**Kick-off: six-wheeled step-climbing rover**

University robotics groups keep asking us for a small rover that carries their instruments over real outdoor ground, so that they can study navigation and not build vehicles. We will build it to order, about ten a year, mostly as single machines.

**What it must do**
- Carry 0.5 kg on top. The instruments come on a plate with four M3 screws on 40 x 60 mm, and must survive 3 g when the rover drops off a kerb.
- Climb and descend a single 170 mm step with that load. It must do this without ground sensors or software that plans the climb.
- Climb a 40 degree grass bank with the load, and come down again.
- Drive at 15 cm/s or more on level ground, and turn on the spot inside a 750 mm circle.
- Run for an hour on a charge at an average of 20 W, from a 12 V supply.
- Recharge within 16 hours from the labs' 18 V, 0.5 A adapters, which have a 5.5 x 2.1 mm plug.

**Limits**
- At most 700 mm long on level ground and 450 mm wide.
- At most 4.5 kg without the load, so that one person can carry it across a field.
- Dry weather, but damp grass, dust and grit.

**Control and safety**
The operator drives by radio and sees live video. One press on the rover must cut all drive power. It must not run away on the bank when stopped, or when the supply fails.

**Service**
A lab technician must be able to change the battery or a wheel motor with hand tools.

**Our means**
We have a general machine shop with sheet-metal work, welding, printing and an electronics bench. Outside suppliers do castings, mouldings, extrusions, gears, springs, cutting, coatings and circuit boards.

---

**What the step and the bank ask**

The pieces and cables come to about 3.7 kg, so the loaded rover weighs about 41 N.

On 40 degrees the wheels must push 41 x sin 40 = 26 N, and the ground must give a friction of at least tan 40 = 0.84. With 110 mm tyres that is 26 x 0.055 = 1.4 N m over all wheels. The step is one and a half wheel diameters high, so no wheel can roll over it unaided. Something must lift the first one.

**Where six wheels stand**

Plain wheels on a rigid chassis would need a radius above 170 mm. Three of them in line are then over 1,000 mm long, against 700 allowed. Powered legs would need the sensing and planning that the brief rules out.

A rocker-bogie is passive, but at a square kerb two front wheels must climb together while four push. I put one wheel in front, two on each side and one behind. The front wheel then climbs alone while five push. The axles stand at -254, -90, 90 and 256 mm from the side pivots, which gives 620 mm over the tyres.

**A front wheel that lifts when pushed**

A telescopic fork would need 324 mm of stroke. Its guide would tower over the deck, and a push from the kerb would jam it. Two pairs of unequal links, 117 and 134 mm long, carry the leg instead. The wheel rises 170 mm and falls about 154 mm. Its path leans back 7 degrees at level ground, so a push on the tyre raises it.

A spring of 4.4 N/mm lies diagonally between the links. On level ground it is squeezed 10 mm and gives 44 N. It shortens about 0.08 mm per millimetre of wheel rise, so it adds under 4 N at the tyre and does not prop the nose up. Rubber rollers between the links land on the tower's front face and end the travel both ways.

**Side wheels that do not tip under a push**

A plain rocker on the same pivot would have its axles 160 mm below it. A push equal to the wheel's load then has a 160 mm lever against the load's 90 mm, and tips the rocker. In a parallelogram the legs stay parallel, and on level ground a horizontal push does not turn the bars.

The bars are 180 mm between end pins and 48 mm apart. They lie in the tyres' middle plane, so weight does not twist them. A collar between them stops the rocking at 52.5 degrees, where the raised tyre is still 4 mm from the lower bar. An O-ring on the collar meets the bars at 51.3 degrees.

**Five equal drives and a stronger tail**

On the bank the weight moves to the tail wheel. If it does two thirds of the work it needs 0.97 N m. The five small gearmotors give 0.5 N m rated and 0.8 peak, which is enough for the other wheels but not there. The tail gets a planetary gearmotor with 1.0 N m rated and 1.5 peak, with the same face and shaft.

I don't hang the wheel on the gearbox. A 40 N side knock at the tread puts 40 x 55 = 2,200 N mm on a 4 mm shaft, or 350 MPa. Each hub runs on two 30 x 37 x 4 mm bearings round the motor's sleeve. A loose steel dog passes on torque only.

**Turning on the spot**

Front and rear wheels steer 90 degrees each way about an axis through the wheel's centre. Scrubbing a 38 mm tyre under 27 N takes roughly 27 x 0.01 = 0.27 N m; the servo gives 0.5 rated and 1.15 peak. Its 25-tooth spline can go in 7.2 degrees off, so I use a 270 degree servo and trim the error out. The side wheels don't steer, so they scrub in a tight turn.

**A box of thin sheet on one strong frame**

A 12 mm milled cross frame carries all four bogie pivots and the fork's tower. Side plates, deck and tray are 1 mm aluminium, which saves mass and closes the box. The tail tube is screwed between the side plates. A plug in its top ties it to the deck, and a block ahead of it ties the plates to the tray, so both sheets take its side loads.

The payload sits on four clinch nuts. At 3 g it presses with 15 N. Each side takes 7.5 N x 31 mm on a strip 40 mm wide, or 35 MPa. Across the nuts' holes it is 44, and 130 with a notch factor of 3.

**Making ten a year**

Even the commonest wheel pieces come to sixty a year, too few for moulds or dies. Hubs, rims, caps, sleeves and pins are turned. Yokes, legs, bars and housings are milled from 6061. Sheets and links are laser-cut, so their outlines cost no tooling. Fork leg and tail are sawn from square 6063 tube. Encoder caps and radio case are printed in PA12. The dogs and the bogies' stub axles are 42CrMo4. Bearings, gearmotors, servos, tyres, battery, radio, camera and tilt sensor are bought.

**Power, and losing it safely**

Ten NiMH cells give 12 V and 2 Ah, or 24 Wh. Charging at 0.2 A, a tenth of capacity, needs no cut-off and takes 14 hours.

The stop button drops the relay that feeds motors and servos. Three more relays then short all six motors, which brakes the wheels. They do the same when a fuse blows or the battery is gone.

**Leads that survive the travel**

Each wheel has a flat cable tied to its yoke, so pull and twist stay off the encoder's plug. On steered wheels it makes a slack loop. The front leads are clipped to leg and lower link, and pass that link's root near its axis, where they only flex.

**Order of assembly and service**

Cross frame and fork come first, then side plates and tail, tray with board, fore deck, bogies and steering heads. The deck goes on after all plugs but the battery's are in, and the battery last, from below on a hatch with four screws. For a motor, the wheel cap comes off with its tyre, and the encoder's cap and plug on the other side. Two holes in the hub then reach the motor's screws, and the wheel bearings stay in place.

**Check against the brief**

- *Volume, ten a year:* met; nothing needs a mould or a die.
- *Payload, 0.5 kg on 40 x 60 mm at 3 g:* met in the deck, at 130 MPa against a yield of 240; the drop itself is to be tested on the whole rover.
- *Step, 170 mm:* up, to be tested; down, missed nose first, as on the bank. For the climb I estimate 52.3 degrees of bogie rock, so it presses into the O-ring and has almost no reserve. Tolerances can use that up, so the bars must get longer before the test. The tail should peak near 1.3 N m.
- *Bank, 40 degrees up:* missed. At 41 N the tail needs 0.97 of its 1.0 N m, and 1.02 if the grass drags with only a twentieth of the load on the wheels. More than the rated torque is allowed for only 10 s in a minute, so the tail must get a gearmotor with more rated torque; how much more, a drag test on grass at the final weight has to show. Grip is open too: damp grass rarely gives rubber the 0.84, so the 2 mm tread needs deeper lugs or spikes, and a pull test.
- *Bank, down:* missed nose first. I expect the tail to lift at about 28 degrees, so 25 is the limit. On steeper banks it must back down, in the attitude in which it climbed. The controller reads a tilt sensor on the main board, and allows only a return the way it came before the nose dips 25 degrees or the rover leans 25 sideways; the trip angles have to be tested. A 170 mm step pitches it further, so it must then back down steps too. Both misses stay open: the buyer must say whether backing down will do, or the mass must sit lower.
- *Speed:* met. 210 degrees/s on a 55 mm radius is 20 cm/s unloaded. A drag of a tenth of the weight takes 0.04 N m per wheel, under 5% of the stall torque, and leaves 19 against 15.
- *Turning circle:* met, about 650 mm of 750 over the cable loops; the tail's encoder cap reaches 256 + 53 = 309 mm from the middle.
- *One hour at 20 W, 12 V:* to be checked. It takes 20 of a fresh pack's 24 Wh, so the other 4 must keep all six wheel brakes open for the hour.
- *Charging:* met, 2 Ah x 1.4 / 0.2 A = 14 hours of 16.
- *Length and width:* met, 620 mm of 700, and 390 of 450 over the hub noses.
- *Mass:* to be checked. My sum of the pieces is about 3.7 kg with cables, or 41 N with the load. The wheel brakes and the stronger tail gearmotor come on top and have 0.8 kg left, so weigh the first one with them fitted.
- *No sensing to climb:* met; the linkages are passive.
- *Radio and video:* fitted; range to be tested.
- *Stop:* cutting the drive power is met; holding on the bank is missed. Shorted motors still creep, by my estimate up to 35 mm/s on 40 degrees, so it can't be parked there. Each wheel motor needs a brake that a spring closes when the current goes; its room, its mass and the current that keeps it open, which comes out of the 24 Wh, have to be worked out. The model below has neither these brakes nor the stronger tail gearmotor, and I won't release it without both.
- *Damp grass and grit:* to be tested. The bearings are sealed, but the hub's nose has an open 4.5 mm hole and the hull has windows, so it stays out of rain. Before the test the hole needs a plug and the board a coating.
- *Service with hand tools:* met as drawn; four screws and a plug free the battery, six and a plug a motor.

Two further limits: across a slope I expect the uphill wheels to unload at about 30 degrees, and flights of stairs need more grip than I would promise.

design.py (build123d, millimetres) builds the pieces and their assembly, and ends with product, the parts list, where each made piece names the folder of its shop programs. Its other words: bodies: what moves as one, the first standing still; joins: how the copies of a body hold; joints: a tree, each at 0 in the pose drawn; stops: copies that meet at the end of a range; loops: pins that close a linkage; couples: gears, screws, belts and cables; rolls: how it runs on the floor; springs: their two ends; cables: drawn only; order: each copy with the way it comes from, and how far; show: about six seconds of the product at work; along: threaded on before the wire is fixed; carries: the load of its use; yearly: how many are made in a year; spec: the ratings, loads, sizes and flows of such a product; drives: what moves each axis; tools: tool points with their payload. Part 1 of 4:

FILE: design.py
"""Six-wheeled step-climbing rover: sprung four-bar fork, two parallelogram bogies, rigid tail."""
from collections import namedtuple
from math import acos, asin, atan2, cos, degrees, dist, hypot, radians, sin, tan

from build123d import *

# ---------------------------------------------------------------- layout
# Body axes: x toward the tail, y to the right, z up, origin on the upper bogie pivots.
PITCH = 17
ROCK = 44
WHEEL_R, TRACK = 55, 320
BAR_HALF, BAR_GAP, LEG_DROP = 90, 48, 160
PIVOT_HEIGHT = WHEEL_R + BAR_HALF * sin(radians(PITCH + ROCK)) + LEG_DROP * cos(radians(PITCH))
BODY = Pos(0, 0, PIVOT_HEIGHT) * Rot(0, PITCH, 0)
CORE = {2.5: 2.05, 3: 2.5, 4: 3.3, 5: 4.2}          # tap drills
THREAD_PITCH = {2.5: 0.45, 3: 0.5, 4: 0.7, 5: 0.8}
CLEAR = {2.5: 2.9, 3: 3.4, 4: 4.5}
LEAD_IN, PRESS = 0.3, 0.03                          # chamfer of bores; a dowel's interference

# ---------------------------------------------------------------- wheel: z runs outward from the middle of the tyre, y up
TYRE_HALF, TREAD_DEPTH, TREAD_BLOCKS, BEAD_Z = 19, 2, 36, 17.5
SEAT_R, RIM_IN_R, RIM_FLANGE_R = 41, 40.2, 43
CAP_R, CAP_FLAT_R, CAP_Z, CAP_SEAT_Z = 44, 22, 30, 28.5
CAP_SCREW_R, NOSE_R, NOSE_Z = 10, 5.5, 35
BEARING_IN_R, BEARING_OUT_R, BEARING_W = 15, 18.5, 4  # 6706
BEARING_Z = (2, 18)
MOTOR_Z, MOTOR_SCREW_R, SLEEVE_Z, MOTOR_SINK = 21, 8.5, 24, 5.7   # 25 mm gearmotor face: two M3 at 17, pilot 7
YOKE_Z, YOKE_BACK, CLAMP_R, CLAMP_OUT_R, CLAMP_FLAT = -24, -30, 14.2, 18, 17.5   # 5 clear of the tyre's wall
PAD_Y, PAD_TOP, PAD_HALF, PAD_END, PAD_SCREW_X, PAD_FILLET, PAD_SINK = 62, 66.5, 11, 7, 6, 2, 6.8   # 7 clear of the tread, its screws sunk
PINCH_Y, PINCH_END, PINCH_HALF, SLIT = -21, -24.5, 6, 2
YOKE_WINDOW_W, YOKE_SLOT, YOKE_HOLE_Y = 10, (30.5, 21), 52   # the slot's middle and length
YOKE_TIE_Y, YOKE_WAIST, TIE_W = 44, 9.5, 2.5        # the cable's tie lies in two notches, on the bridge between the windows
# A steel dog slides on the gearbox shaft's D and floats in a slot of the hub, so the shaft carries torque only
SHAFT_R, SHAFT_FLAT, FLAT_Z, SHAFT_END = 2, 1.5, MOTOR_Z + 4, MOTOR_Z + 12.5   # 4 mm gearmotor shaft, 3.5 over its flat
DOG_R, DOG_BOSS_R, DOG_FLATS, DOG_Z = 5.5, 3.5, 7.4, (FLAT_Z - LEAD_IN, 27.2, SHAFT_END)   # its foot, the top of its flats, its end
DOG_FLOAT, DOG_END_PLAY, DOG_SLOT_L = 0.1, 0.4, 9   # each way across the slot; endwise, more than the hub's own play; between the slot's centres
DOG_SLOT_W, DOG_SLOT_Z, DOG_ROOM_R, NOSE_HOLE_R = DOG_FLATS + 2 * DOG_FLOAT, DOG_Z[1] + DOG_END_PLAY, DOG_BOSS_R + 0.15, 2.25
DOG_OUTSIDE = [(DOG_BOSS_R - 0.5, DOG_Z[2]), (DOG_BOSS_R, DOG_Z[2] - 0.5), (DOG_BOSS_R, DOG_Z[1]), (DOG_R - LEAD_IN, DOG_Z[1]), (DOG_R, DOG_Z[1] - LEAD_IN), (DOG_R, DOG_Z[0])]
DOG_INSIDE = [(SHAFT_R + LEAD_IN, DOG_Z[0]), (SHAFT_FLAT, FLAT_Z + SHAFT_R - SHAFT_FLAT), (SHAFT_FLAT, DOG_Z[2])]   # before the D is broached
SPIGOT_R = RIM_IN_R - 0.04                          # room for the adhesive
# Turned pieces are corners (radius, z)
RIM = [(RIM_IN_R, -TYRE_HALF), (RIM_FLANGE_R, -TYRE_HALF), (RIM_FLANGE_R, -BEAD_Z), (SEAT_R, -BEAD_Z), (SEAT_R, BEAD_Z - 0.2),
       (SEAT_R - 0.2, BEAD_Z), (RIM_IN_R + 0.2, BEAD_Z), (RIM_IN_R, BEAD_Z - 0.2)]
CAP_OUTSIDE = [(CAP_FLAT_R, CAP_Z), (CAP_R, TYRE_HALF), (CAP_R, BEAD_Z), (SPIGOT_R, BEAD_Z), (SPIGOT_R, 13.5), (SPIGOT_R - LEAD_IN, 13)]
CAP_INSIDE = [(39.2, 13), (39.2, 20.5), (23.2, CAP_SEAT_Z), (NOSE_R + LEAD_IN, CAP_SEAT_Z), (NOSE_R, CAP_SEAT_Z + LEAD_IN), (NOSE_R, CAP_Z)]
HUB_BACK, HUB_FLOOR = -1.2, 24.5
HUB_OUTSIDE = [(NOSE_R - 0.5, NOSE_Z), (NOSE_R - 0.02, NOSE_Z - 0.5), (NOSE_R - 0.02, CAP_SEAT_Z), (12.5, CAP_SEAT_Z), (14, HUB_FLOOR + 1.5), (18.5, HUB_FLOOR + 1.5),
               (19.5, HUB_FLOOR + 0.5), (19.5, 7), (20, 6), (20, HUB_BACK)]
RING_R, RING_T, RING_W, RING_Z = 19, 1.5, 2.3, (0.3, 1.9)   # lugless snap ring SB 37 and its groove, 38 x 1.6
HUB_SEAT_R = BEARING_OUT_R - 0.008
HUB_RELIEF = (BEARING_OUT_R + 0.1, BEARING_Z[0] + BEARING_W + 0.5, BEARING_Z[1] - 0.5)   # radius and ends, between the two seats
HUB_INSIDE = [(HUB_SEAT_R + LEAD_IN, HUB_BACK), (HUB_SEAT_R, HUB_BACK + LEAD_IN), (HUB_SEAT_R, BEARING_Z[1] + BEARING_W), (17.3, BEARING_Z[1] + BEARING_W), (17.3, HUB_FLOOR),
              (DOG_ROOM_R, HUB_FLOOR), (DOG_ROOM_R, SHAFT_END + DOG_END_PLAY), (NOSE_HOLE_R, SHAFT_END + DOG_END_PLAY), (NOSE_HOLE_R, NOSE_Z)]
JOURNAL_R = BEARING_IN_R - 0.007                    # g6: the inner rings stand still, and slide on by hand
COLLAR_R, COLLAR_Z = 15.8, (BEARING_Z[0] + BEARING_W + 0.15, BEARING_Z[1])   # short of the inboard bearing, so that no press goes through the balls
SLEEVE_BORE_R, WAIST_R = 12.65, 13.5
SLEEVE_OUTSIDE = [(JOURNAL_R - 0.5, SLEEVE_Z), (JOURNAL_R, SLEEVE_Z - 1), (JOURNAL_R, COLLAR_Z[1]), (COLLAR_R, COLLAR_Z[1]), (COLLAR_R, COLLAR_Z[0]),
                  (JOURNAL_R, COLLAR_Z[0]), (JOURNAL_R, 2), (14.9, 1.5), (14.9, YOKE_Z), (CLAMP_R - 0.01, YOKE_Z),
                  (CLAMP_R - 0.01, YOKE_BACK + LEAD_IN), (CLAMP_R - LEAD_IN, YOKE_BACK)]
SLEEVE_WAISTS = [(YOKE_Z + 1.5, 1), (COLLAR_Z[0] + 1.2, COLLAR_Z[1] - 1.2)]
SLEEVE_INSIDE = [(SLEEVE_BORE_R, YOKE_BACK), (SLEEVE_BORE_R, MOTOR_Z), (3.5, MOTOR_Z), (3.5, SLEEVE_Z)]
GEARBOX_L, CAN_L, GEAR_RATIO = 23, 31, 171
GEARBOX_SCREWS = [(7, -6), (-7, 6)]
# The tail wheel carries half the weight on a slope or a step, so it has a planetary gearmotor with the same face and shaft
TAIL_GEARBOX_L, TAIL_RATIO, STAGES, STAGE_L, RING_GEAR_R, SUN_R = 32, 216, 3, 7, 10, 2
TAIL_SET_BACK = TAIL_GEARBOX_L - GEARBOX_L
ENCODER_Z = MOTOR_Z - GEARBOX_L - CAN_L - 2.6
SOCKET_HALF, SOCKET_Y, SOCKET_H, SOCKET_WALL, PLUG_END = 7, (4.6, 10), 4.8, 0.8, 20   # the encoder's socket and the end of its plug
SOCKET_BACK, CATCH_Y, CATCH_H, LATCH_HALF, LATCH_T, LATCH_POST_Y = ENCODER_Z - SOCKET_H, 7.8, 0.6, 2, 0.7, (15, 16)   # the plug's latch and the socket's catch
HOOD_R, HOOD_FLOOR, HOOD_WALL, HOOD_EAR = 13.1, SOCKET_BACK - 2.2, 1.1, (9, 1.5)   # inside of the encoder cap; its ears' width and thickness
# N m at the wheel and degrees a second without load, 20 cm/s. The peaks are set by the bridges' current limits, under the motors' stall.
WHEEL_DRIVE, TAIL_DRIVE = {"rated": 0.5, "peak": 0.8, "speed": 210}, {"rated": 1, "peak": 1.5, "speed": 215}

# ---------------------------------------------------------------- bogie
BAR_W, BAR_T, BAR_END_R, BAR_BOSS_R, BAR_TAPER = 18, 5, 6.5, 11, 20
BAR_BOSS_L, BAR_BOSS_D = 16, 16.5
BAR_END_PLAY = 0.2                                  # between the bearings' flanges, so that the stub axle clamps the spacer and not the balls
LEG_W, LEG_T, LEG_TOP, LEG_SLOT, LEG_FOOT = 18, 11, 8, 7.4, 11
LEG_L = LEG_DROP - PAD_TOP
# The bars meet the buffer, an O-ring, at 51 degrees and its collar at 52.5, where the raised tyre is 4 clear of the lower bar
STOP_R, BUFFER_BORE, BUFFER_CORD, BUFFER_GROOVE_W = 5.6, 9, 1.5, 2.1
STOP_COLLAR = [(STOP_R - LEAD_IN, -BAR_T / 2), (STOP_R, LEAD_IN - BAR_T / 2), (STOP_R, BAR_T / 2 - LEAD_IN), (STOP_R - LEAD_IN, BAR_T / 2)], 4 - PRESS
ROCK_LIMIT = degrees(acos((BAR_W / 2 + STOP_R) / (BAR_GAP / 2)))
F686, F688, FLANGED_W, FLANGE_W = (6, 13), (8, 16), 5, 1.1   # flanged bearings: bore and outside, width, flange
IN_BORE, SPACER_L, SPACER_SPIGOT = FLANGED_W - FLANGE_W, 3, (8, 5)   # the axle spacer's spigot: diameter and length
FRAME_END = TRACK / 2 + BAR_T / 2 - BAR_BOSS_L - FLANGE_W - SPACER_L
PIN_HEAD, PIN_SLOT = 2, (1.2, 1)
# Shoulder screws: 4.97 runs in a 5 mm bush, M4; 5.99 slides into F686 bearings, M5
LINK_PIN = [(0, PIN_HEAD), (3.25, PIN_HEAD), (3.75, PIN_HEAD - 0.5), (3.75, 0), (2.485, 0), (2.485, -10.75), (2.33, -10.9), (1.5, -10.9), (1.5, -12.4),
            (2, -12.4), (2, -17.5), (1.5, -18), (0, -18)]
STUB_AXLE = [(0, PIN_HEAD), (3.5, PIN_HEAD), (4, PIN_HEAD - 0.5), (4, 0), (2.995, 0), (2.995, -26.2), (2.7, -26.5), (1.9, -26.5), (1.9, -28),
             (2.5, -28), (2.5, -33.4), (1.9, -34), (0, -34)]

# ---------------------------------------------------------------- body
DECK_Z, TRAY_Z, DECK_T, PLATE_T, BEND_R = 2, -66, 1, 1, 4
BODY_HALF, FRAME_T, CHORD, END_POST = 60, 12, 2.5, 6
NOSE_X, SHOULDER_X, HIP_X, WAIST_X = -106, -80, 75, 135
FORK_SLOT = 24                                      # half its width: room for the links and the leads beside them
TRAY_END, DECK_SLOT_END, TRAY_SLOT_END = 163, -16, -14
POST, POST_X, POST_SCREW_Z = 6, (-71, 68), (-12, -52)
FRAME_SCREW_Y, DECK_SCREW_Y, FRAME_SCREW_Z, NOTCH_Z = 48, 36, -61, -55
SEAM_X, SEAM_Y, SEAM_GAP = 5.5, 42, 0.3                 # deck and fore deck interlock over the cross frame
TOWER_SCREW_Z, TOWER_DOWEL_Z = (-7, -53), -30
WINDOW_Z, SIDE_HOLE = (-6, -56), 3.6
TUBE, TUBE_WALL, TUBE_END, TUBE_NOTCH, TANG_SCREW_Z = 20, 1.2, -7, 9, (0, 17)
TAIL_BOLT, TAIL_LEAN, TAIL_L, TAIL_BOLT_GAP, TAIL_BRACES = (157.5, -11), 29, 95, 47, [(142, -58), (157, -53)]
TAIL_KNEE = (TAIL_BOLT[0] + TAIL_L * sin(radians(TAIL_LEAN)), TAIL_BOLT[1] - TAIL_L * cos(radians(TAIL_LEAN)))
TAIL_TOP = (DECK_Z - 0.3 - TAIL_KNEE[1]) / cos(radians(TAIL_LEAN))
TAIL_SCREWS = [TAIL_BOLT, (TAIL_BOLT[0] + TAIL_BOLT_GAP * sin(radians(TAIL_LEAN)), TAIL_BOLT[1] - TAIL_BOLT_GAP * cos(radians(TAIL_LEAN))), *TAIL_BRACES]
TAIL_SLEEVE = [(0, -10), (2.69, -10), (2.99, -9.7), (2.99, 9.7), (2.69, 10), (0, 10)]
TAIL_PLUG_X, TAIL_BLOCK_X = (146.5, 156.5), [x for x, _ in TAIL_BRACES]   # screws that tie deck and tray to the tail
SIDE_PLAN = [(NOSE_X + 0.5, FORK_SLOT + 0.5), (SHOULDER_X, BODY_HALF + PLATE_T / 2), (HIP_X, BODY_HALF + PLATE_T / 2),
             (WAIST_X, TUBE / 2 + PLATE_T / 2), (200, TUBE / 2 + PLATE_T / 2)]       # middle of the sheet
SIDE_WINDOW_X, TAPER_WINDOW = (14, 60), (9, 69)
FORE_WINDOW_X = (-63, -14)                          # right side only
BATTERY_X, BATTERY_SIZE, PAD_T, PAD_SQUEEZE = 41, (43, 85, 34), 3, 1
STRAP_W, STRAP_T, STRAP_FOOT, STRAP_SCREW, CLINCH_HOLE = 20, 1, 34, 29, 4.2
HATCH_SCREW, HATCH_HALF, HATCH_STOP = (27.5, 24), (24, 39), (36, 16)   # from the pack's middle; the end stops' width and height
BOARD_X, BOARD_HALF, BOARD_CUT, BOARD_T, BOARD_RISE = (9, 100), 48, (14, 12), 1.6, 45
BOARD_HOLES = [(x, s * y) for x, y in ((13, 44), (84, 40)) for s in (-1, 1)]
BOARD_Z, RELAY_AT = TRAY_Z + BOARD_RISE, (28, 16.5)   # the relay's common pin
JST = {"PH": (2, 7.6, 4.8, 3), "VH": (3.96, 15.4, 8.5, 4)}     # side-entry sockets: pitch, depth, height, how far the plug stands out
PIN_ROW, POWER_PIN_HOLE = {"PH": 6.25, "VH": 13.4}, 1.7        # behind the socket's mouth
UPRIGHT_W, UPRIGHT_H = 4.5, 8                                  # top-entry JST PH socket, with its plug in
# name: ways, family, place of the mouth, direction of the mouth in degrees; they face the side windows and the tail
SOCKETS = {"battery": (2, "VH", (22, BOARD_HALF), 90),
           "left leading": (6, "PH", (36, -BOARD_HALF), 270), "left trailing": (6, "PH", (52.5, -BOARD_HALF), 270),
           "right leading": (6, "PH", (36, BOARD_HALF), 90), "right trailing": (6, "PH", (52.5, BOARD_HALF), 90),
           "rear wheel": (6, "PH", (BOARD_X[1], -16), 0), "rear servo": (3, "PH", (BOARD_X[1], 0), 0)}
# name: ways, place; they face up, are plugged before the deck goes on, and no two have the same number of ways
UPRIGHTS = {"camera": (4, (20, -39)), "front servo": (3, (17, -25)), "front wheel": (6, (17, -9)), "panel": (7, (17, 13)), "radio": (5, (68, -35))}
TILT_SENSOR_AT, TILT_SENSOR_SIZE = (75, 22), (3, 2.5, 0.9)     # on the main board
RADIO_X, RADIO_SIZE, RADIO_LEAN = 26, (25, 50, 54), 8   # clear of the raised fork, also with its roller squeezed
RADIO_WALL, RADIO_HALF, RADIO_LUG, RADIO_SCREW_Y, RADIO_LEAD_X = 1.2, 19, (14, 3), 29.5, RADIO_X + 4
PAYLOAD_X, PAYLOAD_KG, PAYLOAD_PITCH = 66, 0.5, (40, 60)   # the load is screwed to four M3 clinch nuts
STOP_AT, SWITCH_AT, JACK_AT = (-53, 47), (-24, 49), (-24, 33)
MAST_X, MAST_Y, MAST_W, MAST_T, MAST_H, MAST_SCREW, MAST_FOOT = -85, -31, 15, 5, 137, 4, 7   # its foot stands on the tray, its shoulder on the fore deck
MAST_SHOULDER = DECK_Z + DECK_T - TRAY_Z
CAMERA_AT, CAMERA_DIP, CAMERA_R, CAMERA_W, CAMERA_BORE_Y = (-85, 58), 14, 8, 20, -9
CAMERA_SCREW_Z, CAMERA_LEAD, GROMMET_HOLE, FIN_PITCH, FIN_GAP, FIN_L, FIN_DEPTH = 10, (-76, -43), 12, 7, 3, 13, 2
CAMERA_FRONT, CAMERA_BACK, SHADE_X, SHADE_Z = -24, 10, -45, (9, 11)
CAMERA_SIDE = [(CAMERA_BACK, -13, 1), (CAMERA_BACK, 13, 1), (-14, 13, 3.5), (-16, 15), (CAMERA_FRONT, 15), (CAMERA_FRONT, SHADE_Z[1]), (SHADE_X, SHADE_Z[1]),
               (SHADE_X, SHADE_Z[0]), (CAMERA_FRONT, SHADE_Z[0]), (CAMERA_FRONT, -15), (-16, -15), (-14, -13, 3.5)]

# ---------------------------------------------------------------- fork
UPPER_ROOT, LOWER_ROOT = (-34, -8), (-40, -59)      # on level ground the wheel's path leans back 7 degrees, so a push lifts it
UPPER_L, LOWER_L, FORK_PINS, FORK_L, FORK_ANGLE = 117, 134, 62, 159, 12
FORK_TOP = FORK_L + 9
FORK_RANGE = (-57, 100)                             # level ground is at 20: the wheel goes 155 down and 170 up
LINK_W, LINK_T, LINK_GAP, LINK_CRANK, LUG_R = 14, 3, 22.5, [(50, -9), (72, 0)], 6
UPPER_EYE, LOWER_EYE = (72, 3), (97, -9)            # set off the links' middle lines, so that the strut gains leverage as the wheel rises
ROLLER_R, ROLLER_BORE, ROLLER_W, UPPER_STOP, LOWER_STOP_X = 9, 6, 22, (42, 0), 53   # rubber rollers on cross pins between the links
TOWER_WEB, TOWER_BACK = 10, 4
# 5.97 runs in 6 mm bushes, 4.98 and 5.9 sit in the links
PIN_END = LINK_GAP / 2 + LINK_T - 0.4               # short of the link's face, so that the screw clamps the link
FORK_PIN = [(0, -PIN_END), (2.19, -PIN_END), (2.49, LEAD_IN - PIN_END), (2.49, -LINK_GAP / 2), (2.985, -LINK_GAP / 2), (2.985, LINK_GAP / 2), (2.49, LINK_GAP / 2),
            (2.49, PIN_END - LEAD_IN), (2.19, PIN_END), (0, PIN_END)]
TRUNNION = [(0, -14), (2.65, -14), (2.95, -13.7), (2.95, -11), (6, -11), (6, 11), (2.95, 11), (2.95, 13.7), (2.65, 14), (0, 14)]
SPRING_SEAT, SEAT_W, SPRING_D, SPRING_WIRE, SPRING_COILS, SPRING_FREE = 3, 12, 12, 1.7, 15, 69   # 4.4 N/mm
ROD_L, ROD_IN_EYE, ROD_THREAD, JAM_NUT_T, WASHER_T = 99, 8, 11, 2, 0.8
COLLAR_T, COLLAR_L, ROD_HOLE = 1.2, 13, 4.2         # the spring's two collars
SPRING_COLLAR = [(SPRING_D / 2, 0), (SPRING_D / 2, COLLAR_T), (4.1, COLLAR_T), (4.1, COLLAR_L - 1), (3.4, COLLAR_L)]
SPRING_START, SPRING_END = SPRING_SEAT + JAM_NUT_T + COLLAR_T, SPRING_SEAT + COLLAR_T
SPRING_ROD = [(0, 0), (1.5, 0), (2, 0.5), (2, ROD_THREAD), (1.5, ROD_THREAD), (1.5, ROD_THREAD + 1.5), (2, ROD_THREAD + 1.5), (2, ROD_L - 0.5), (1.5, ROD_L), (0, ROD_L)]


def polar(origin, length, angle):
    return origin[0] + length * cos(radians(angle)), origin[1] + length * sin(radians(angle))


def bearing_of(start, end):
    return degrees(atan2(end[1] - start[1], end[0] - start[0]))


def crossing(a, a_angle, b, b_angle):
    """Where two lines meet, each given by a point and its direction."""
    return polar(a, dist(a, b) * sin(radians(bearing_of(a, b) - b_angle)) / sin(radians(a_angle - b_angle)), a_angle)


def fork_pins(lift):
    """The leg's top and low pin when the upper links are raised by so many degrees."""
    top = polar(UPPER_ROOT, UPPER_L, 180 - FORK_ANGLE - lift)
    diagonal = dist(top, LOWER_ROOT)
    return top, polar(top, FORK_PINS, bearing_of(top, LOWER_ROOT) - degrees(acos((FORK_PINS ** 2 + diagonal ** 2 - LOWER_L ** 2) / (2 * FORK_PINS * diagonal))))


TOP_PIN, LOW_PIN = fork_pins(0)
FORK_DOWN = bearing_of(TOP_PIN, LOW_PIN)
FORK_KNEE = polar(TOP_PIN, FORK_L, FORK_DOWN)
LOWER_RANGE = [round(bearing_of(LOW_PIN, LOWER_ROOT) - bearing_of(fork_pins(lift)[1], LOWER_ROOT), 1) for lift in FORK_RANGE]
# Both rollers land on the tower's front face: the upper links' at full droop, the lower links' at full lift
TOWER_FACE = 180 - FORK_ANGLE - FORK_RANGE[0] + degrees(asin((LINK_W / 2 + ROLLER_R) / UPPER_STOP[0]))
LOWER_AT_LIFT = bearing_of(LOWER_ROOT, fork_pins(FORK_RANGE[1])[1])
LOWER_ON_FACE = crossing(polar(UPPER_ROOT, LINK_W / 2 + ROLLER_R, TOWER_FACE - 90), TOWER_FACE, polar(LOWER_ROOT, LOWER_STOP_X, LOWER_AT_LIFT), LOWER_AT_LIFT + 90)
LOWER_STOP = (LOWER_STOP_X, -dist(LOWER_ON_FACE, polar(LOWER_ROOT, LOWER_STOP_X, LOWER_AT_LIFT)))

# ---------------------------------------------------------------- steering head: origin at the wheel's centre, z up the spindle, x toward the body
KNEE, KNEE_ANGLE = (45, 75), 23
TUBE_IN_HEAD = Pos(KNEE[0], 0, KNEE[1]) * Rot(0, KNEE_ANGLE, 0)
NECK_Z, NECK_HALF, SEAT_Z, EAR_Z, CHEEK_Z = 71.5, 14, 84, 94, 115
TANG, TANG_TOP, CHEEK_Y, CHEEK_X, CHEEK_W = 17.3, 24, 11, 16.5, 7
SERVO_X, SERVO_W, SERVO_Z, SERVO_SCREWS = (-8, 27), 15, (89.5, 117), [(x, y) for x in (-11, 30) for y in (-3.75, 3.75)]   # 35 x 15 mini servo
COVER_HALF, COVER_Z, COVER_T, COVER_SCREW_Z, COVER_SLOT = 30, (81, 118.3), 0.8, (87, 111), (-24, 98, 5, 12)
COVER_BEND = 1
STOP_PIN_X, STOP_SWEEP, FLANGE_R, FLANGE_T, SEAT_D = -10.8, 100, (8.9, 12), 3.5, 18.4
SPINDLE_TOP, SPLINE_L, SPLINE_PLAY, SPLINE_ROOM = 87.5, 3.5, 0.02, 12
GROOVE_R, GROOVE_Z = 3.8, (SEAT_Z + FLANGE_W + 0.1, SEAT_Z + FLANGE_W + 0.9)   # for an 8 mm snap ring
SPINDLE = [(0, PAD_TOP - 3), (1.67, PAD_TOP - 3), (1.97, PAD_TOP - 2.7), (1.97, PAD_TOP), (FLANGE_R[1], PAD_TOP), (FLANGE_R[1], PAD_TOP + FLANGE_T),
           (5, PAD_TOP + FLANGE_T), (5, NECK_Z - FLANGE_W), (3.995, NECK_Z - FLANGE_W), (3.995, SPINDLE_TOP - LEAD_IN), (3.7, SPINDLE_TOP), (0, SPINDLE_TOP)]

# ---------------------------------------------------------------- wiring
PLUG_Y, HEAD_PLUG, TAIL_CLIP, TIE_Y = 90, (21, 99), 27, 104
PAIRS, PAIR_D, LEAD_D = 3, 4, 4
PALE, JACKET, RED = "#dcdce0 plastic", "black rubber", "#6e1c20 plastic"
ENCODER_PLUG = (0, PLUG_END, ENCODER_Z - SOCKET_H / 2)
SERVO_LEAD_D, CLIP_H = 2.5, 3.1                     # a lead's middle over the foot of its clip
FORK_CLIPS, LINK_CLIPS, POST_TIE_Z, POST_HALF = (44, 72), (80, 26), -37, 5   # the front leads are held on leg, lower link and the cross frame's middle post

# ---------------------------------------------------------------- holes
Bore = namedtuple("Bore", "kind d at along depth through lead_ins", defaults=[False, 0])   # kind: drill, ream or tap; lead_ins: chamfered ends
X, Y, Z, MX, MY, MZ = (1, 0, 0), (0, 1, 0), (0, 0, 1), (-1, 0, 0), (0, -1, 0), (0, 0, -1)
UP, DOWN = (Align.CENTER, Align.CENTER, Align.MIN), (Align.CENTER, Align.CENTER, Align.MAX)
SIDES = (-1, 1)


def in_head(x, z):
    """A point of the tube that a steering head plugs into, in the head's axes."""
    p = (TUBE_IN_HEAD * Pos(x, 0, z)).position
    return p.X, p.Z


CAP_BORES = [Bore("drill", CLEAR[3], (s * CAP_SCREW_R, 0, CAP_Z), MZ, CAP_Z - CAP_SEAT_Z, True) for s in SIDES]
# The motor's screws are reached through two holes in the hub, so a gearmotor is changed with the bearings left in place.
HUB_BORES = [*[Bore("tap", 3, (s * CAP_SCREW_R, 0, CAP_SEAT_Z), MZ, CAP_SEAT_Z - HUB_FLOOR, True) for s in SIDES],
             *[Bore("drill", MOTOR_SINK, (0, s * MOTOR_SCREW_R, CAP_SEAT_Z), MZ, CAP_SEAT_Z - HUB_FLOOR, True) for s in SIDES]]
SLEEVE_BORES = [Bore("drill", CLEAR[3], (s * MOTOR_SCREW_R, 0, SLEEVE_Z), MZ, SLEEVE_Z - MOTOR_Z, True) for s in SIDES]
CLAMP_Z = (YOKE_Z + YOKE_BACK) / 2
# Two key screws pass through the yoke into the sleeve's wall: they clock it and hold it endwise, and the pinch screw takes out the play.
SLEEVE_KEY_BORES = [Bore("drill", 3.1, (s * CLAMP_R, 0, CLAMP_Z), (-s, 0, 0), 2, True) for s in SIDES]
PAD_BORES = [Bore("drill", 3.2, (s * PAD_SCREW_X, PAD_Y, 0), Y, PAD_TOP - PAD_Y, True) for s in SIDES]
YOKE_BORES = [Bore("ream", 4 - PRESS, (0, PAD_TOP, 0), MY, PAD_TOP - PAD_Y, True, 1), *[Bore("tap", 3, (s * CLAMP_FLAT, 0, CLAMP_Z), (-s, 0, 0), 3.6, True) for s in SIDES],
              Bore("drill", CLEAR[3], (PINCH_HALF, PINCH_Y, CLAMP_Z), MX, PINCH_HALF - SLIT / 2, True), Bore("tap", 3, (-PINCH_HALF, PINCH_Y, CLAMP_Z), X, PINCH_HALF - SLIT / 2, True)]
LEG_BORES = [*[Bore("ream", 5, (0, LEG_T / 2, z), MY, LEG_T, True, 2) for z in (0, -BAR_GAP)],
             *[Bore("tap", 3, (s * PAD_SCREW_X, 0, -LEG_L), Z, 6.5) for s in SIDES], Bore("drill", 4.05, (0, 0, -LEG_L), Z, 4.5, lead_ins=1)]
BAR_BORES = [Bore("ream", F686[1], (0, 0, BAR_T / 2 - BAR_BOSS_L), Z, BAR_BOSS_L, True, 2), *[Bore("ream", 7, (s * BAR_HALF, 0, -BAR_T / 2), Z, BAR_T, True, 2) for s in SIDES]]
FRAME_BORES = [*[Bore("drill", CLEAR[4], (FRAME_T / 2, 0, z), MX, FRAME_T, True) for z in TOWER_SCREW_Z], Bore("ream", 4 - PRESS, (-FRAME_T / 2, 0, TOWER_DOWEL_Z), X, FRAME_T, True, 1),
               *[bore for s in SIDES for bore in (
                   *[Bore("tap", 5, (0, s * FRAME_END, z), (0, -s, 0), 14.5) for z in (0, -BAR_GAP)],
                   *[Bore("ream", SPACER_SPIGOT[0], (0, s * FRAME_END, z), (0, -s, 0), SPACER_SPIGOT[1] + 0.4, lead_ins=1) for z in (0, -BAR_GAP)],
                   Bore("ream", 4 - PRESS, (0, s * FRAME_END, -BAR_GAP / 2), (0, -s, 0), END_POST, True, 1),
                   Bore("tap", 3, (0, s * BODY_HALF, FRAME_SCREW_Z), (0, -s, 0), 5.8),
                   *[Bore("tap", 3, (0, s * y, DECK_Z), MZ, 5, True) for y in (FRAME_SCREW_Y, DECK_SCREW_Y)], Bore("tap", 3, (0, s * FRAME_SCREW_Y, TRAY_Z), Z, 5, True))]]
POST_BORES = [Bore("tap", 3, (0, 0, DECK_Z), MZ, 6.5), Bore("tap", 3, (0, 0, TRAY_Z), Z, 6.5), *[Bore("tap", 3, (0, POST / 2, z), MY, POST, True) for z in POST_SCREW_Z]]
TOWER_BORES = [*[Bore("ream", 8, (x, TUBE / 2, z), MY, TUBE, True, 2) for x, z in (UPPER_ROOT, LOWER_ROOT)],
               *[Bore("tap", 4, (-FRAME_T / 2, 0, z), MX, 9.5) for z in TOWER_SCREW_Z], Bore("drill", 4.05, (-FRAME_T / 2, 0, TOWER_DOWEL_Z), MX, 5, True, 1)]
TANG_HOLES = [Bore("drill", CLEAR[3], (0, TUBE / 2, z), MY, TUBE, True) for z in TANG_SCREW_Z]
FORK_LEG_BORES = [*TANG_HOLES, *[Bore("ream", 8, (0, TUBE / 2, z), MY, TUBE, True, 2) for z in (FORK_L, FORK_L - FORK_PINS)]]
TAIL_BORES = [*TANG_HOLES, Bore("drill", CLEAR[3], (0, TUBE / 2, TAIL_L), MY, TUBE, True), Bore("ream", 6, (0, TUBE / 2, TAIL_L - TAIL_BOLT_GAP), MY, TUBE, True, 2)]
TAIL_PLUG_BORES = [Bore("tap", 3, (TAIL_BOLT[0], TANG / 2, TAIL_BOLT[1]), MY, TANG, True), *[Bore("tap", 3, (x, 0, DECK_Z), MZ, 5.8) for x in TAIL_PLUG_X]]
TAIL_BLOCK_BORES = [*[Bore("tap", 3, (x, TUBE / 2, z), MY, TUBE, True) for x, z in TAIL_BRACES], *[Bore("tap", 3, (x, 0, TRAY_Z), Z, 6) for x in TAIL_BLOCK_X]]
UPPER_LINK_BORES = [Bore("ream", d, (*at, LINK_T), MZ, LINK_T, True) for d, at in ((5, (0, 0)), (5, (UPPER_L, 0)), (5, UPPER_STOP), (6, UPPER_EYE))]
LOWER_LINK_BORES = [Bore("ream", d, (*at, LINK_T), MZ, LINK_T, True) for d, at in ((5, (0, 0)), (5, (LOWER_L, 0)), (5, LOWER_STOP), (6, LOWER_EYE))]
FORK_PIN_BORES = [Bore("tap", 3, (0, 0, s * PIN_END), (0, 0, -s), 7) for s in SIDES]
TAIL_SLEEVE_BORES = [Bore("tap", 3, (0, 0, s * 10), (0, 0, -s), 6) for s in SIDES]
ROD_EYE_BORES = [Bore("tap", 4, (SPRING_SEAT, 0, 0), MX, SPRING_SEAT + 6, True)]
ROD_GUIDE_BORES = [Bore("drill", ROD_HOLE, (SPRING_SEAT, 0, 0), MX, SPRING_SEAT + 6, True)]
HOUSING_SIDE_BORES = [*[Bore("tap", 3, (x, TANG / 2, z), MY, TANG, True) for x, z in (in_head(0, t) for t in TANG_SCREW_Z)],
                      Bore("drill", 11, (in_head(0, 8.5)[0], TANG / 2, in_head(0, 8.5)[1]), MY, TANG, True), Bore("drill", 6, (30, TANG / 2, 77), MY, TANG, True),
                      *[Bore("tap", 2.5, (s * CHEEK_X, CHEEK_Y, z), MY, 2 * CHEEK_Y, True) for s in SIDES for z in COVER_SCREW_Z]]
HOUSING_TOP_BORES = [Bore("ream", F688[1], (0, 0, SEAT_Z), MZ, SEAT_Z - NECK_Z, True, 2), Bore("drill", 13, (CHEEK_X + 0.5, 0, SERVO_Z[0]), MZ, SERVO_Z[0] - NECK_Z, True),
                     *[Bore("tap", 2.5, (x, y, EAR_Z), MZ, 5) for x, y in SERVO_SCREWS]]
HOUSING_PIN_BORES = [Bore("ream", 3 - PRESS, (STOP_PIN_X, 0, NECK_Z), Z, 4.5, lead_ins=1)]
SPINDLE_BORES = [Bore("tap", 3, (s * PAD_SCREW_X, 0, NECK_Z - FLANGE_W), MZ, NECK_Z - FLANGE_W - PAD_TOP, True) for s in SIDES]
SPLINE_BORE = Bore("drill", 5.4, (0, 0, SPINDLE_TOP), MZ, SPLINE_ROOM, lead_ins=1)   # deep enough for the broach's chips
CAMERA_IN_BODY = Pos(CAMERA_AT[0], MAST_Y - MAST_T / 2, CAMERA_AT[1]) * Rot(0, -CAMERA_DIP, 0)
MAST_IN_BODY = Pos(MAST_X, MAST_Y, TRAY_Z)
MAST_BORES = [Bore("tap", 3, (-MAST_SCREW, 0, 0), Z, 6.5), Bore("tap", 3, (MAST_SCREW, 0, MAST_SHOULDER), Z, 6.5),
              *[Bore("drill", CLEAR[2.5], tuple((MAST_IN_BODY.inverse() * CAMERA_IN_BODY * Pos(0, MAST_T, s * CAMERA_SCREW_Z)).position), MY, MAST_T, True) for s in SIDES]]
CAMERA_BORES = [Bore("ream", 2 * CAMERA_R, (CAMERA_BACK, CAMERA_BORE_Y, 0), MX, CAMERA_BACK - CAMERA_FRONT, True, 1), *[Bore("tap", 2.5, (0, 0, s * CAMERA_SCREW_Z), MY, 4) for s in SIDES],
                Bore("tap", 3, (-19, CAMERA_BORE_Y, -15), Z, 7.3, True)]


def drilled_depth(bore):
    """How deep the drill goes at its full diameter."""
    return bore.depth if bore.through else bore.depth + {"tap": 3 * THREAD_PITCH.get(bore.d, 0), "ream": 0.6, "drill": 0}[bore.kind]


def drill_size(bore):
    return CORE[bore.d] if bore.kind == "tap" else round(20 * (bore.d - 0.2 * (bore.kind == "ream"))) / 20


def mouths(bore):
    """The chamfered ends of a bore, each as (point, direction into the metal)."""
    at, along = Vector(bore.at), Vector(bore.along)
    return [(tuple(at), tuple(along)), (tuple(at + along * bore.depth), tuple(-along))][:bore.lead_ins]


def drill(bores):
    """Cuts the holes into the part being built; blind ones end in the drill's point."""
    for bore in bores:
        with Locations(Plane(bore.at, z_dir=bore.along)):
            Cylinder(bore.d / 2, bore.depth, align=UP, mode=Mode.SUBTRACT)
            if not bore.through:
                r, deep = drill_size(bore) / 2, drilled_depth(bore)
                Cylinder(r, deep, align=UP, mode=Mode.SUBTRACT)
                with Locations((0, 0, deep)):
                    Cone(r, 0, r / tan(radians(59)), align=UP, mode=Mode.SUBTRACT)
        for at, inward in mouths(bore):
            with Locations(Plane(at, z_dir=inward)):
                Cone(bore.d / 2 + LEAD_IN, bore.d / 2, LEAD_IN, align=UP, mode=Mode.SUBTRACT)


def outline(corners):
    """A face through corners (x, y) or (x, y, radius)."""
    area = sum(a[0] * b[1] - a[1] * b[0] for a, b in zip(corners, [*corners[1:], corners[0]]))
    with BuildSketch() as face:
        Polygon(*[c[:2] for c in corners[::1 if area > 0 else -1]], align=None)
        for x, y, *radius in corners:
            if radius:
                fillet(face.vertices().sort_by_distance((x, y, 0))[0], radius[0])
    return face.sketch


def both_sides(corners):
    """Corners on the +y side, completed by their mirror images."""
    return [*corners, *[(x, -y, *r) for x, y, *r in corners[::-1] if y]]


def left_and_right(corners):
    return [*corners, *[(-x, y, *r) for x, y, *r in corners[::-1] if x]]


def turned(profile):
    """Revolves corners (radius, z) into the part being built."""
    revolve(Plane.XZ * outline(profile), Axis.Z)


def ring(inner, outer, z0, z1):
    return [(inner, z0), (outer, z0), (outer, z1), (inner, z1)]


def block(x, y, z, mode=Mode.ADD):
    with Locations((min(x), min(y), min(z))):
        Box(abs(x[1] - x[0]), abs(y[1] - y[0]), abs(z[1] - z[0]), align=Align.MIN, mode=mode)


def round_bar(d, z0, z1, at=(0, 0), mode=Mode.ADD):
    with Locations((*at, min(z0, z1))):
        Cylinder(d / 2, abs(z1 - z0), align=UP, mode=mode)


# ================================================================ wheel
def make_rim():
    with BuildPart() as rim:
        turned(RIM)
    return rim.part


def make_wheel_cap():
    with BuildPart() as cap:
        turned(CAP_OUTSIDE + CAP_INSIDE)
        drill(CAP_BORES)
    return cap.part


def dog_slot():
    with BuildSketch() as slot:
        SlotCenterToCenter(DOG_SLOT_L, DOG_SLOT_W, rotation=90)
    return slot.sketch


def make_wheel_hub():
    with BuildPart() as hub:
        turned(HUB_OUTSIDE + HUB_INSIDE)
        for r, z0, z1 in ((RING_R, *RING_Z), HUB_RELIEF):
            round_bar(2 * r, z0, z1, mode=Mode.SUBTRACT)
        extrude(Plane.XY.offset(HUB_FLOOR) * dog_slot(), DOG_SLOT_Z - HUB_FLOOR, mode=Mode.SUBTRACT)
        chamfer(hub.faces().filter_by(Axis.Z).sort_by_distance((MOTOR_SCREW_R, 0, HUB_FLOOR))[0].inner_wires()[0].edges(), LEAD_IN)
        drill(HUB_BORES)
    return hub.part


def shaft_section():
    """The D of the gearmotor's shaft, with a sliding fit."""
    with BuildSketch() as section:
        Circle(SHAFT_R)
        with Locations((0, SHAFT_FLAT + 0.01)):
            Rectangle(2 * SHAFT_R, SHAFT_R, align=(Align.CENTER, Align.MIN), mode=Mode.SUBTRACT)
    return section.sketch


def make_drive_dog():   # it goes in greased
    with BuildPart() as dog:
        turned(DOG_OUTSIDE + DOG_INSIDE)
        extrude(Plane.XY.offset(DOG_Z[0]) * shaft_section(), DOG_Z[2] - DOG_Z[0], mode=Mode.SUBTRACT)
        for s in SIDES:
            block((s * DOG_FLATS / 2, s * DOG_R), (-DOG_R, DOG_R), DOG_Z[:2], Mode.SUBTRACT)
    return dog.part


def make_motor_sleeve():
    with BuildPart() as sleeve:
        turned(SLEEVE_OUTSIDE + SLEEVE_INSIDE)
        for ends in SLEEVE_WAISTS:
            revolve(Plane.XZ * outline(ring(WAIST_R, CLAMP_OUT_R, *ends)), Axis.Z, mode=Mode.SUBTRACT)
        drill(SLEEVE_BORES + SLEEVE_KEY_BORES)
        with Locations(*[bore.at for bore in SLEEVE_BORES]):
            CounterSinkHole(CLEAR[3] / 2, MOTOR_SINK / 2, 3, counter_sink_angle=90)
    return sleeve.part


def yoke_plate():
    with BuildSketch() as plate:
        Circle(CLAMP_OUT_R)
        Rectangle(2 * CLAMP_FLAT, 2 * PAD_TOP, mode=Mode.INTERSECT)
        add(outline(left_and_right([(PINCH_HALF, PINCH_END, 1), (PINCH_HALF, -10), (9, 12), (PAD_HALF, PAD_Y - 6), (PAD_HALF, PAD_TOP)])))
        fillet([v for v in plate.vertices() if abs(hypot(v.X, v.Y) - CLAMP_OUT_R) < 0.01 and v.Y > CLAMP_R / 2], 6)
        fillet([v for v in plate.vertices() if abs(hypot(v.X, v.Y) - CLAMP_OUT_R) < 0.01 and v.Y < -CLAMP_R / 2], 1.6)
        with Locations((0, YOKE_SLOT[0])):
            SlotOverall(YOKE_SLOT[1], YOKE_WINDOW_W, rotation=90, mode=Mode.SUBTRACT)
        with Locations((0, YOKE_HOLE_Y)):
            Circle(YOKE_WINDOW_W / 2, mode=Mode.SUBTRACT)
        with Locations(*[(s * (YOKE_WAIST + 3), YOKE_TIE_Y) for s in SIDES]):
            RectangleRounded(6, TIE_W + 3.2, 1.6, mode=Mode.SUBTRACT)
    return plate.sketch


def make_yoke():
    with BuildPart() as yoke:
        extrude(Plane.XY.offset(YOKE_BACK) * yoke_plate(), YOKE_Z - YOKE_BACK)
        round_bar(2 * CLAMP_R, YOKE_BACK, YOKE_Z, mode=Mode.SUBTRACT)
        chamfer(yoke.edges().filter_by(GeomType.CIRCLE).filter_by(lambda e: abs(e.radius - CLAMP_R) < 0.01).group_by(Axis.Z)[-1], LEAD_IN)
        block((-SLIT / 2, SLIT / 2), (PINCH_END, 0), (YOKE_BACK, YOKE_Z), Mode.SUBTRACT)
        block((-PAD_HALF, PAD_HALF), (PAD_Y, PAD_TOP), (YOKE_Z, PAD_END))
        fillet(yoke.edges().filter_by(Axis.X).sort_by_distance((0, PAD_Y, YOKE_Z))[0], PAD_FILLET)
        drill(YOKE_BORES + PAD_BORES)
        for bore in PAD_BORES:
            with Locations(Plane(bore.at, z_dir=bore.along)):
                Cone(PAD_SINK / 2, 0, PAD_SINK / 2, align=UP, mode=Mode.SUBTRACT)
    return yoke.part


def make_encoder_cap(set_back=0):
    """Closes the motor's tail against grass and grit. The key screws hold its ears, and the plug fills its window."""
    (width, thick), outer, floor = HOOD_EAR, HOOD_R + HOOD_WALL, HOOD_FLOOR - set_back
    with BuildPart() as cap:
        round_bar(2 * outer, floor - HOOD_WALL, YOKE_BACK)
        fillet(cap.edges().sort_by(Axis.Z)[0], 1.5)
        block((-CLAMP_FLAT - thick, CLAMP_FLAT + thick), (-width / 2, width / 2), (YOKE_BACK - thick, YOKE_Z + 0.5))
        block((-CLAMP_FLAT, CLAMP_FLAT), (-width, width), (YOKE_BACK, 0), Mode.SUBTRACT)
        round_bar(2 * HOOD_R, floor, YOKE_BACK, mode=Mode.SUBTRACT)
        block((-SOCKET_HALF - 0.1, SOCKET_HALF + 0.1), (0, PLUG_END), (ENCODER_Z - set_back + 0.1, SOCKET_BACK - set_back - 0.1), Mode.SUBTRACT)
        block((-LATCH_HALF - 0.3, LATCH_HALF + 0.3), (0, PLUG_END), (SOCKET_BACK - set_back, floor), Mode.SUBTRACT)
        drill([Bore("drill", CLEAR[3], (s * (CLAMP_FLAT + thick), 0, CLAMP_Z), (-s, 0, 0), thick, True) for s in SIDES])
    return cap.part


def make_tail_encoder_cap():   # deeper by the planetary gearbox's greater length
    return make_encoder_cap(TAIL_SET_BACK)


def make_tyre():
    bead, crown = SEAT_R + 0.05, WHEEL_R - TREAD_DEPTH
    half = [(bead, BEAD_Z), (CAP_R + 0.3, BEAD_Z), (CAP_R + 1.5, TYRE_HALF), (WHEEL_R, TYRE_HALF, 6.5)]
    room = [(bead, 14.5), (CAP_R + 1, 14.5), (CAP_R + 2.5, 17), (crown - 1.5, 17, 4)]
    with BuildPart() as tyre:
        turned(both_sides(half)[:-1] + [(bead, -BEAD_Z)] + both_sides(room)[::-1])
        for z in (-9.5, 7.5):
            revolve(Plane.XZ * outline(ring(crown, WHEEL_R + 1, z, z + 2)), Axis.Z, mode=Mode.SUBTRACT)
        for z0, z1, shift in ((-20, -8.5, 0.5), (-8.5, 8.5, 0), (8.5, 20, 0.5)):
            with BuildSketch(Plane.XY.offset(z0)):
                with PolarLocations(crown + 2, TREAD_BLOCKS, start_angle=shift * 360 / TREAD_BLOCKS + 2):
                    Rectangle(3.8, 3.2)
            extrude(amount=z1 - z0, mode=Mode.SUBTRACT)
    return tyre.part


def make_tyre_foam():
    with BuildPart() as foam:
        turned(ring(SEAT_R + 0.05, WHEEL_R - TREAD_DEPTH - 1.5, -13, 13))
    return foam.part


def make_gearbox():
    back = MOTOR_Z - GEARBOX_L
    with BuildPart() as box:
        turned([(2, MOTOR_Z + 2.5), (3.49, MOTOR_Z + 2.5), (3.49, MOTOR_Z), (12.5, MOTOR_Z), (12.5, back), (3, back), (3, back + 2),
                (11.7, back + 2), (11.7, MOTOR_Z - 6), (2, MOTOR_Z - 6)])
        for s, levels in ((1, (0.5, 5, 9.5)), (-1, (2.7, 7.2))):
            round_bar(1.5, back + 2, MOTOR_Z - 6, (0, s * 6.3))
            for z in levels:
                round_bar(8.6, z, z + 1, (0, s * 6.3))
                round_bar(3.6, z + 1, z + (2.8 if z < 9 else 5), (0, s * 6.3))
        for s in SIDES:
            round_bar(3, MOTOR_Z - 6, MOTOR_Z, (s * MOTOR_SCREW_R, 0), Mode.SUBTRACT)
        for at in GEARBOX_SCREWS:
            round_bar(4.2, back, MOTOR_Z, at)                       # pillars between its two plates
            round_bar(2.2, back, MOTOR_Z, at, Mode.SUBTRACT)
            round_bar(4.2, back + 17.5, MOTOR_Z, at, Mode.SUBTRACT)
    return box.part


def output_shaft(inside):
    """Turns a gearbox's shaft, from the corners of what lies inside the box, into the part being built, and cuts its flat."""
    r = SHAFT_R - 0.01
    turned([*inside, (r, inside[-1][1]), (r, SHAFT_END - LEAD_IN), (r - LEAD_IN, SHAFT_END), (0, SHAFT_END)])
    block((-SHAFT_R, SHAFT_R), (SHAFT_FLAT, SHAFT_R), (FLAT_Z, SHAFT_END), Mode.SUBTRACT)


def make_gearbox_shaft():
    with BuildPart() as shaft:
        output_shaft([(0, 3), (1.2, 3), (1.2, 12), (4.4, 12), (4.4, 14.9)])
    return shaft.part


STAGE_Z = [MOTOR_Z - TAIL_GEARBOX_L + 2.2 + k * STAGE_L for k in range(STAGES + 1)]   # where each planetary stage begins, and the last ends

def make_tail_gearbox():   # ring gear between motor flange and bearing head
    back, first, last = MOTOR_Z - TAIL_GEARBOX_L, STAGE_Z[0] - 0.2, STAGE_Z[-1] + 0.1
    with BuildPart() as box:
        turned([(SHAFT_R, MOTOR_Z + 2.5), (3.49, MOTOR_Z + 2.5), (3.49, MOTOR_Z), (12.5, MOTOR_Z), (12.5, back), (3, back), (3, first),
                (RING_GEAR_R, first), (RING_GEAR_R, last), (SHAFT_R, last)])
        for s in SIDES:
            round_bar(3, MOTOR_Z - 6, MOTOR_Z, (s * MOTOR_SCREW_R, 0), Mode.SUBTRACT)
    return box.part


def make_tail_gearbox_shaft():
    carrier_t, planet_d = 2.2, RING_GEAR_R - SUN_R - 0.2
    with BuildPart() as shaft:
        output_shaft([(0, STAGE_Z[1]), (SUN_R - 0.1, STAGE_Z[1]), (SUN_R - 0.1, STAGE_Z[-1])])
        for start, end in zip(STAGE_Z, STAGE_Z[1:]):
            round_bar(2 * RING_GEAR_R - 1, end - carrier_t, end)
            for k in range(3):
                round_bar(planet_d, start + 0.2, end - carrier_t, polar((0, 0), (RING_GEAR_R + SUN_R) / 2, 120 * k))
    return shaft.part


def make_motor_stator():
    front = MOTOR_Z - GEARBOX_L
    back = front - CAN_L
    with BuildPart() as can:
        turned([(1, front), (12.2, front), (12.2, back), (1, back), (1, back + 3), (11.2, back + 3), (11.2, back + 8), (8.3, back + 8),
                (8.3, front - 3), (1, front - 3)])
        for at in GEARBOX_SCREWS:
            round_bar(2, front - 3, front, at, Mode.SUBTRACT)
    return can.part


def make_gearbox_pinion():
    with BuildPart() as pinion:
        turned(ring(0.98, 1.9, MOTOR_Z - GEARBOX_L + 1, 2.8))
    return pinion.part


def make_motor_rotor():   # shaft, armature, commutator and the encoder's magnet
    front = MOTOR_Z - GEARBOX_L
    back = front - CAN_L
    with BuildPart() as rotor:
        turned([(0, 2.8), (0.98, 2.8), (0.98, front - 4), (8, front - 4), (8, back + 9), (2.5, back + 9), (2.5, back + 3.1),
                (0.98, back + 3.1), (0.98, ENCODER_Z - 1), (4, ENCODER_Z - 1), (4, ENCODER_Z - 3.5), (0, ENCODER_Z - 3.5)])
    return rotor.part


def plug_tongue(wall):
    """What lies so far inside the encoder's socket."""
    return (wall - SOCKET_HALF, SOCKET_HALF - wall), (SOCKET_Y[0] + SOCKET_WALL, SOCKET_Y[1]), (ENCODER_Z - wall, SOCKET_BACK + wall)


def make_encoder_plug():
    """Its latch rocks on a post and hooks behind the socket's catch; a finger on its tail, outside the cap, frees it."""
    nose, hook, tip, arm = CATCH_Y - 1.6, CATCH_Y - 0.05, SOCKET_BACK - 0.1, SOCKET_BACK - CATCH_H - 0.1
    with BuildPart() as plug:
        block((0.2 - SOCKET_HALF, SOCKET_HALF - 0.2), (SOCKET_Y[1], PLUG_END), (ENCODER_Z - 0.2, SOCKET_BACK + 0.2))
        block(*plug_tongue(SOCKET_WALL + 0.02))
        block((-LATCH_HALF, LATCH_HALF), LATCH_POST_Y, (SOCKET_BACK + 0.2, arm))
        extrude(Plane.YZ * outline([(nose, arm), (hook - 0.5, tip), (hook, tip), (hook, arm), (PLUG_END, arm), (PLUG_END, arm - LATCH_T), (nose, arm - LATCH_T)]), LATCH_HALF, both=True)
    return plug.part


def make_encoder():
    with BuildPart() as encoder:
        turned([(2, ENCODER_Z), (12.5, ENCODER_Z), (12.5, ENCODER_Z + 1.6), (4, ENCODER_Z + 1.6), (4, ENCODER_Z + 2.6), (2, ENCODER_Z + 2.6)])
        block((-SOCKET_HALF, SOCKET_HALF), SOCKET_Y, (ENCODER_Z, SOCKET_BACK))
        extrude(Plane.YZ * outline([(CATCH_Y, SOCKET_BACK), (CATCH_Y, SOCKET_BACK - CATCH_H), (CATCH_Y + 0.5, SOCKET_BACK - CATCH_H), (SOCKET_Y[1], SOCKET_BACK)]), LATCH_HALF, both=True)
        block(*plug_tongue(SOCKET_WALL), Mode.SUBTRACT)
        with Locations((0, 0, ENCODER_Z)), PolarLocations(5.5, 2, 225, 180):
            Box(1.5, 4, 4, align=DOWN)
    return encoder.part


def make_wheel_bearing(outer):
    with BuildPart() as race:
        turned(ring(16.4, BEARING_OUT_R, 0, BEARING_W) if outer else ring(BEARING_IN_R, 16.3, 0, BEARING_W))
    return race.part


def make_snap_ring():
    with BuildPart() as clip:
        turned(ring(RING_R - RING_W, RING_R, 0, RING_T))
        block((-5, 5), (10, 20), (0, RING_T), Mode.SUBTRACT)
    return clip.part


# ================================================================ bogie
def bar_plan():
    """The pivot's boss swells on the upper edge only: the raised tyre passes close under the lower bar"""
    side = BAR_W / 2
    tangent = degrees(atan2(side, -BAR_TAPER) - acos(BAR_END_R / hypot(BAR_TAPER, side)))
    tip = polar((BAR_HALF, 0), BAR_END_R, tangent)
    with BuildSketch() as plan:
        add(outline(both_sides([(-tip[0], tip[1]), (BAR_TAPER - BAR_HALF, side), (BAR_HALF - BAR_TAPER, side), tip])))
        with Locations((-BAR_HALF, 0), (BAR_HALF, 0)):
            Circle(BAR_END_R)
        Circle(BAR_BOSS_R)
        with Locations((0, -side)):
            Rectangle(2 * BAR_BOSS_R, BAR_BOSS_R, align=(Align.CENTER, Align.MAX), mode=Mode.SUBTRACT)
        fillet([v for v in plan.vertices() if abs(v.X) < BAR_BOSS_R and abs(v.Y - side) < 0.01], 8)
    return plan.sketch


def make_bogie_bar():
    """Solid from end to end: a side force at the tyre bends and twists it."""
    with BuildPart() as bar:
        extrude(bar_plan(), BAR_T / 2, both=True)
        round_bar(BAR_BOSS_D, -BAR_T / 2, BAR_T / 2 - BAR_BOSS_L)
        drill(BAR_BORES)
    return bar.part


LEG_SIDE = left_and_right([(LEG_W / 2, -LEG_L), (LEG_W / 2, LEG_TOP)])
LEG_CHANNEL = left_and_right([(LEG_SLOT / 2, LEG_FOOT - LEG_L, 3.2), (LEG_SLOT / 2, LEG_TOP + LEG_W)])


def make_bogie_leg():
    """A channel, open toward the middle of the bogie (+x), with a solid foot."""
    with BuildPart() as leg:
        extrude(Plane.XZ * outline(LEG_SIDE), LEG_T / 2, both=True)
        extrude(Plane.YZ.offset(-LEG_SLOT) * outline(LEG_CHANNEL), LEG_W, mode=Mode.SUBTRACT)
        drill(LEG_BORES)
    return leg.part


def make_slotted(profile):
    with BuildPart() as pin:
        turned(profile)
        block((-PIN_SLOT[0] / 2, PIN_SLOT[0] / 2), (-6, 6), (PIN_HEAD - PIN_SLOT[1], PIN_HEAD), Mode.SUBTRACT)
    return pin.part


def make_link_pin():
    return make_slotted(LINK_PIN)


def make_stub_axle():
    return make_slotted(STUB_AXLE)


def spacer_outside(bearing, length):
    """Its ends touch the inner rings only; its collar centres it in the housing's bore until the shaft is in."""
    end, collar = bearing[0] / 2 + 1, bearing[1] / 2 - 0.2
    return [(end, 0), (end, length / 2 - 0.8), (collar, length / 2 - 0.8), (collar, length / 2 + 0.8), (end, length / 2 + 0.8), (end, length)]


# Outside corners from the lower end up, and the bore
BEARING_SPACER = spacer_outside(F686, BAR_BOSS_L + BAR_END_PLAY - 2 * IN_BORE), F686[0] + 0.1
SPINDLE_SPACER = spacer_outside(F688, SEAT_Z - NECK_Z - 2 * IN_BORE), F688[0] + 0.1
SPIGOT_FIT = SPACER_SPIGOT[0] / 2 + 0.015           # pressed into the cross frame
AXLE_SPACER = [(SPIGOT_FIT - LEAD_IN, -SPACER_SPIGOT[1]), (SPIGOT_FIT, 0.5 - SPACER_SPIGOT[1]), (SPIGOT_FIT, 0), (5, 0), (5, 1), (4, 1), (4, SPACER_L)], F686[0] + 0.05


def make_spacer(outside, bore):
    (_, low), (_, high), r = outside[0], outside[-1], bore / 2
    with BuildPart() as spacer:
        turned([*outside, (r + LEAD_IN, high), (r, high - LEAD_IN), (r, low + LEAD_IN), (r + LEAD_IN, low)])
    return spacer.part


def make_axle_spacer():
    return make_spacer(*AXLE_SPACER)


def make_bearing_spacer():
    return make_spacer(*BEARING_SPACER)


def make_spindle_spacer():
    return make_spacer(*SPINDLE_SPACER)


def make_stop_collar():
    plain = make_spacer(*STOP_COLLAR)
    with BuildPart() as collar:
        add(plain)
        revolve(Plane.XZ * outline(ring(BUFFER_BORE / 2, STOP_R + 1, -BUFFER_GROOVE_W / 2, BUFFER_GROOVE_W / 2)), Axis.Z, mode=Mode.SUBTRACT)
    return collar.part


def make_buffer():
    with BuildPart() as buffer:
        Torus((BUFFER_BORE + BUFFER_CORD) / 2, BUFFER_CORD / 2)
    return buffer.part


def make_flanged_bearing(size, part):
    """The inner ring, the outer ring or the seal; the flange lies on z = 0."""
    bore, outside, back = size[0] / 2, size[1] / 2, -IN_BORE
    with BuildPart() as race:
        turned({"inner": ring(bore, bore + 1.1, back, FLANGE_W), "seal": ring(bore + 1.2, outside - 0.5, 0.6, 0.9),
                "outer": [(bore + 1.2, back), (outside, back), (outside, 0), (outside + 1, 0), (outside + 1, FLANGE_W), (outside - 0.5, FLANGE_W), (outside - 0.5, 0.6), (bore + 1.2, 0.6)]}[part])
    return race.part


def make_bush(bore, length):
    with BuildPart() as bush:
        r = bore / 2                                                   # sold oversize, to press into H7
        turned([(r + 0.015, 1 - length), (r + 1.03, 1 - length), (r + 1.03, 0), (r + 3, 0), (r + 3, 1), (r + 0.015, 1)])
    return bush.part
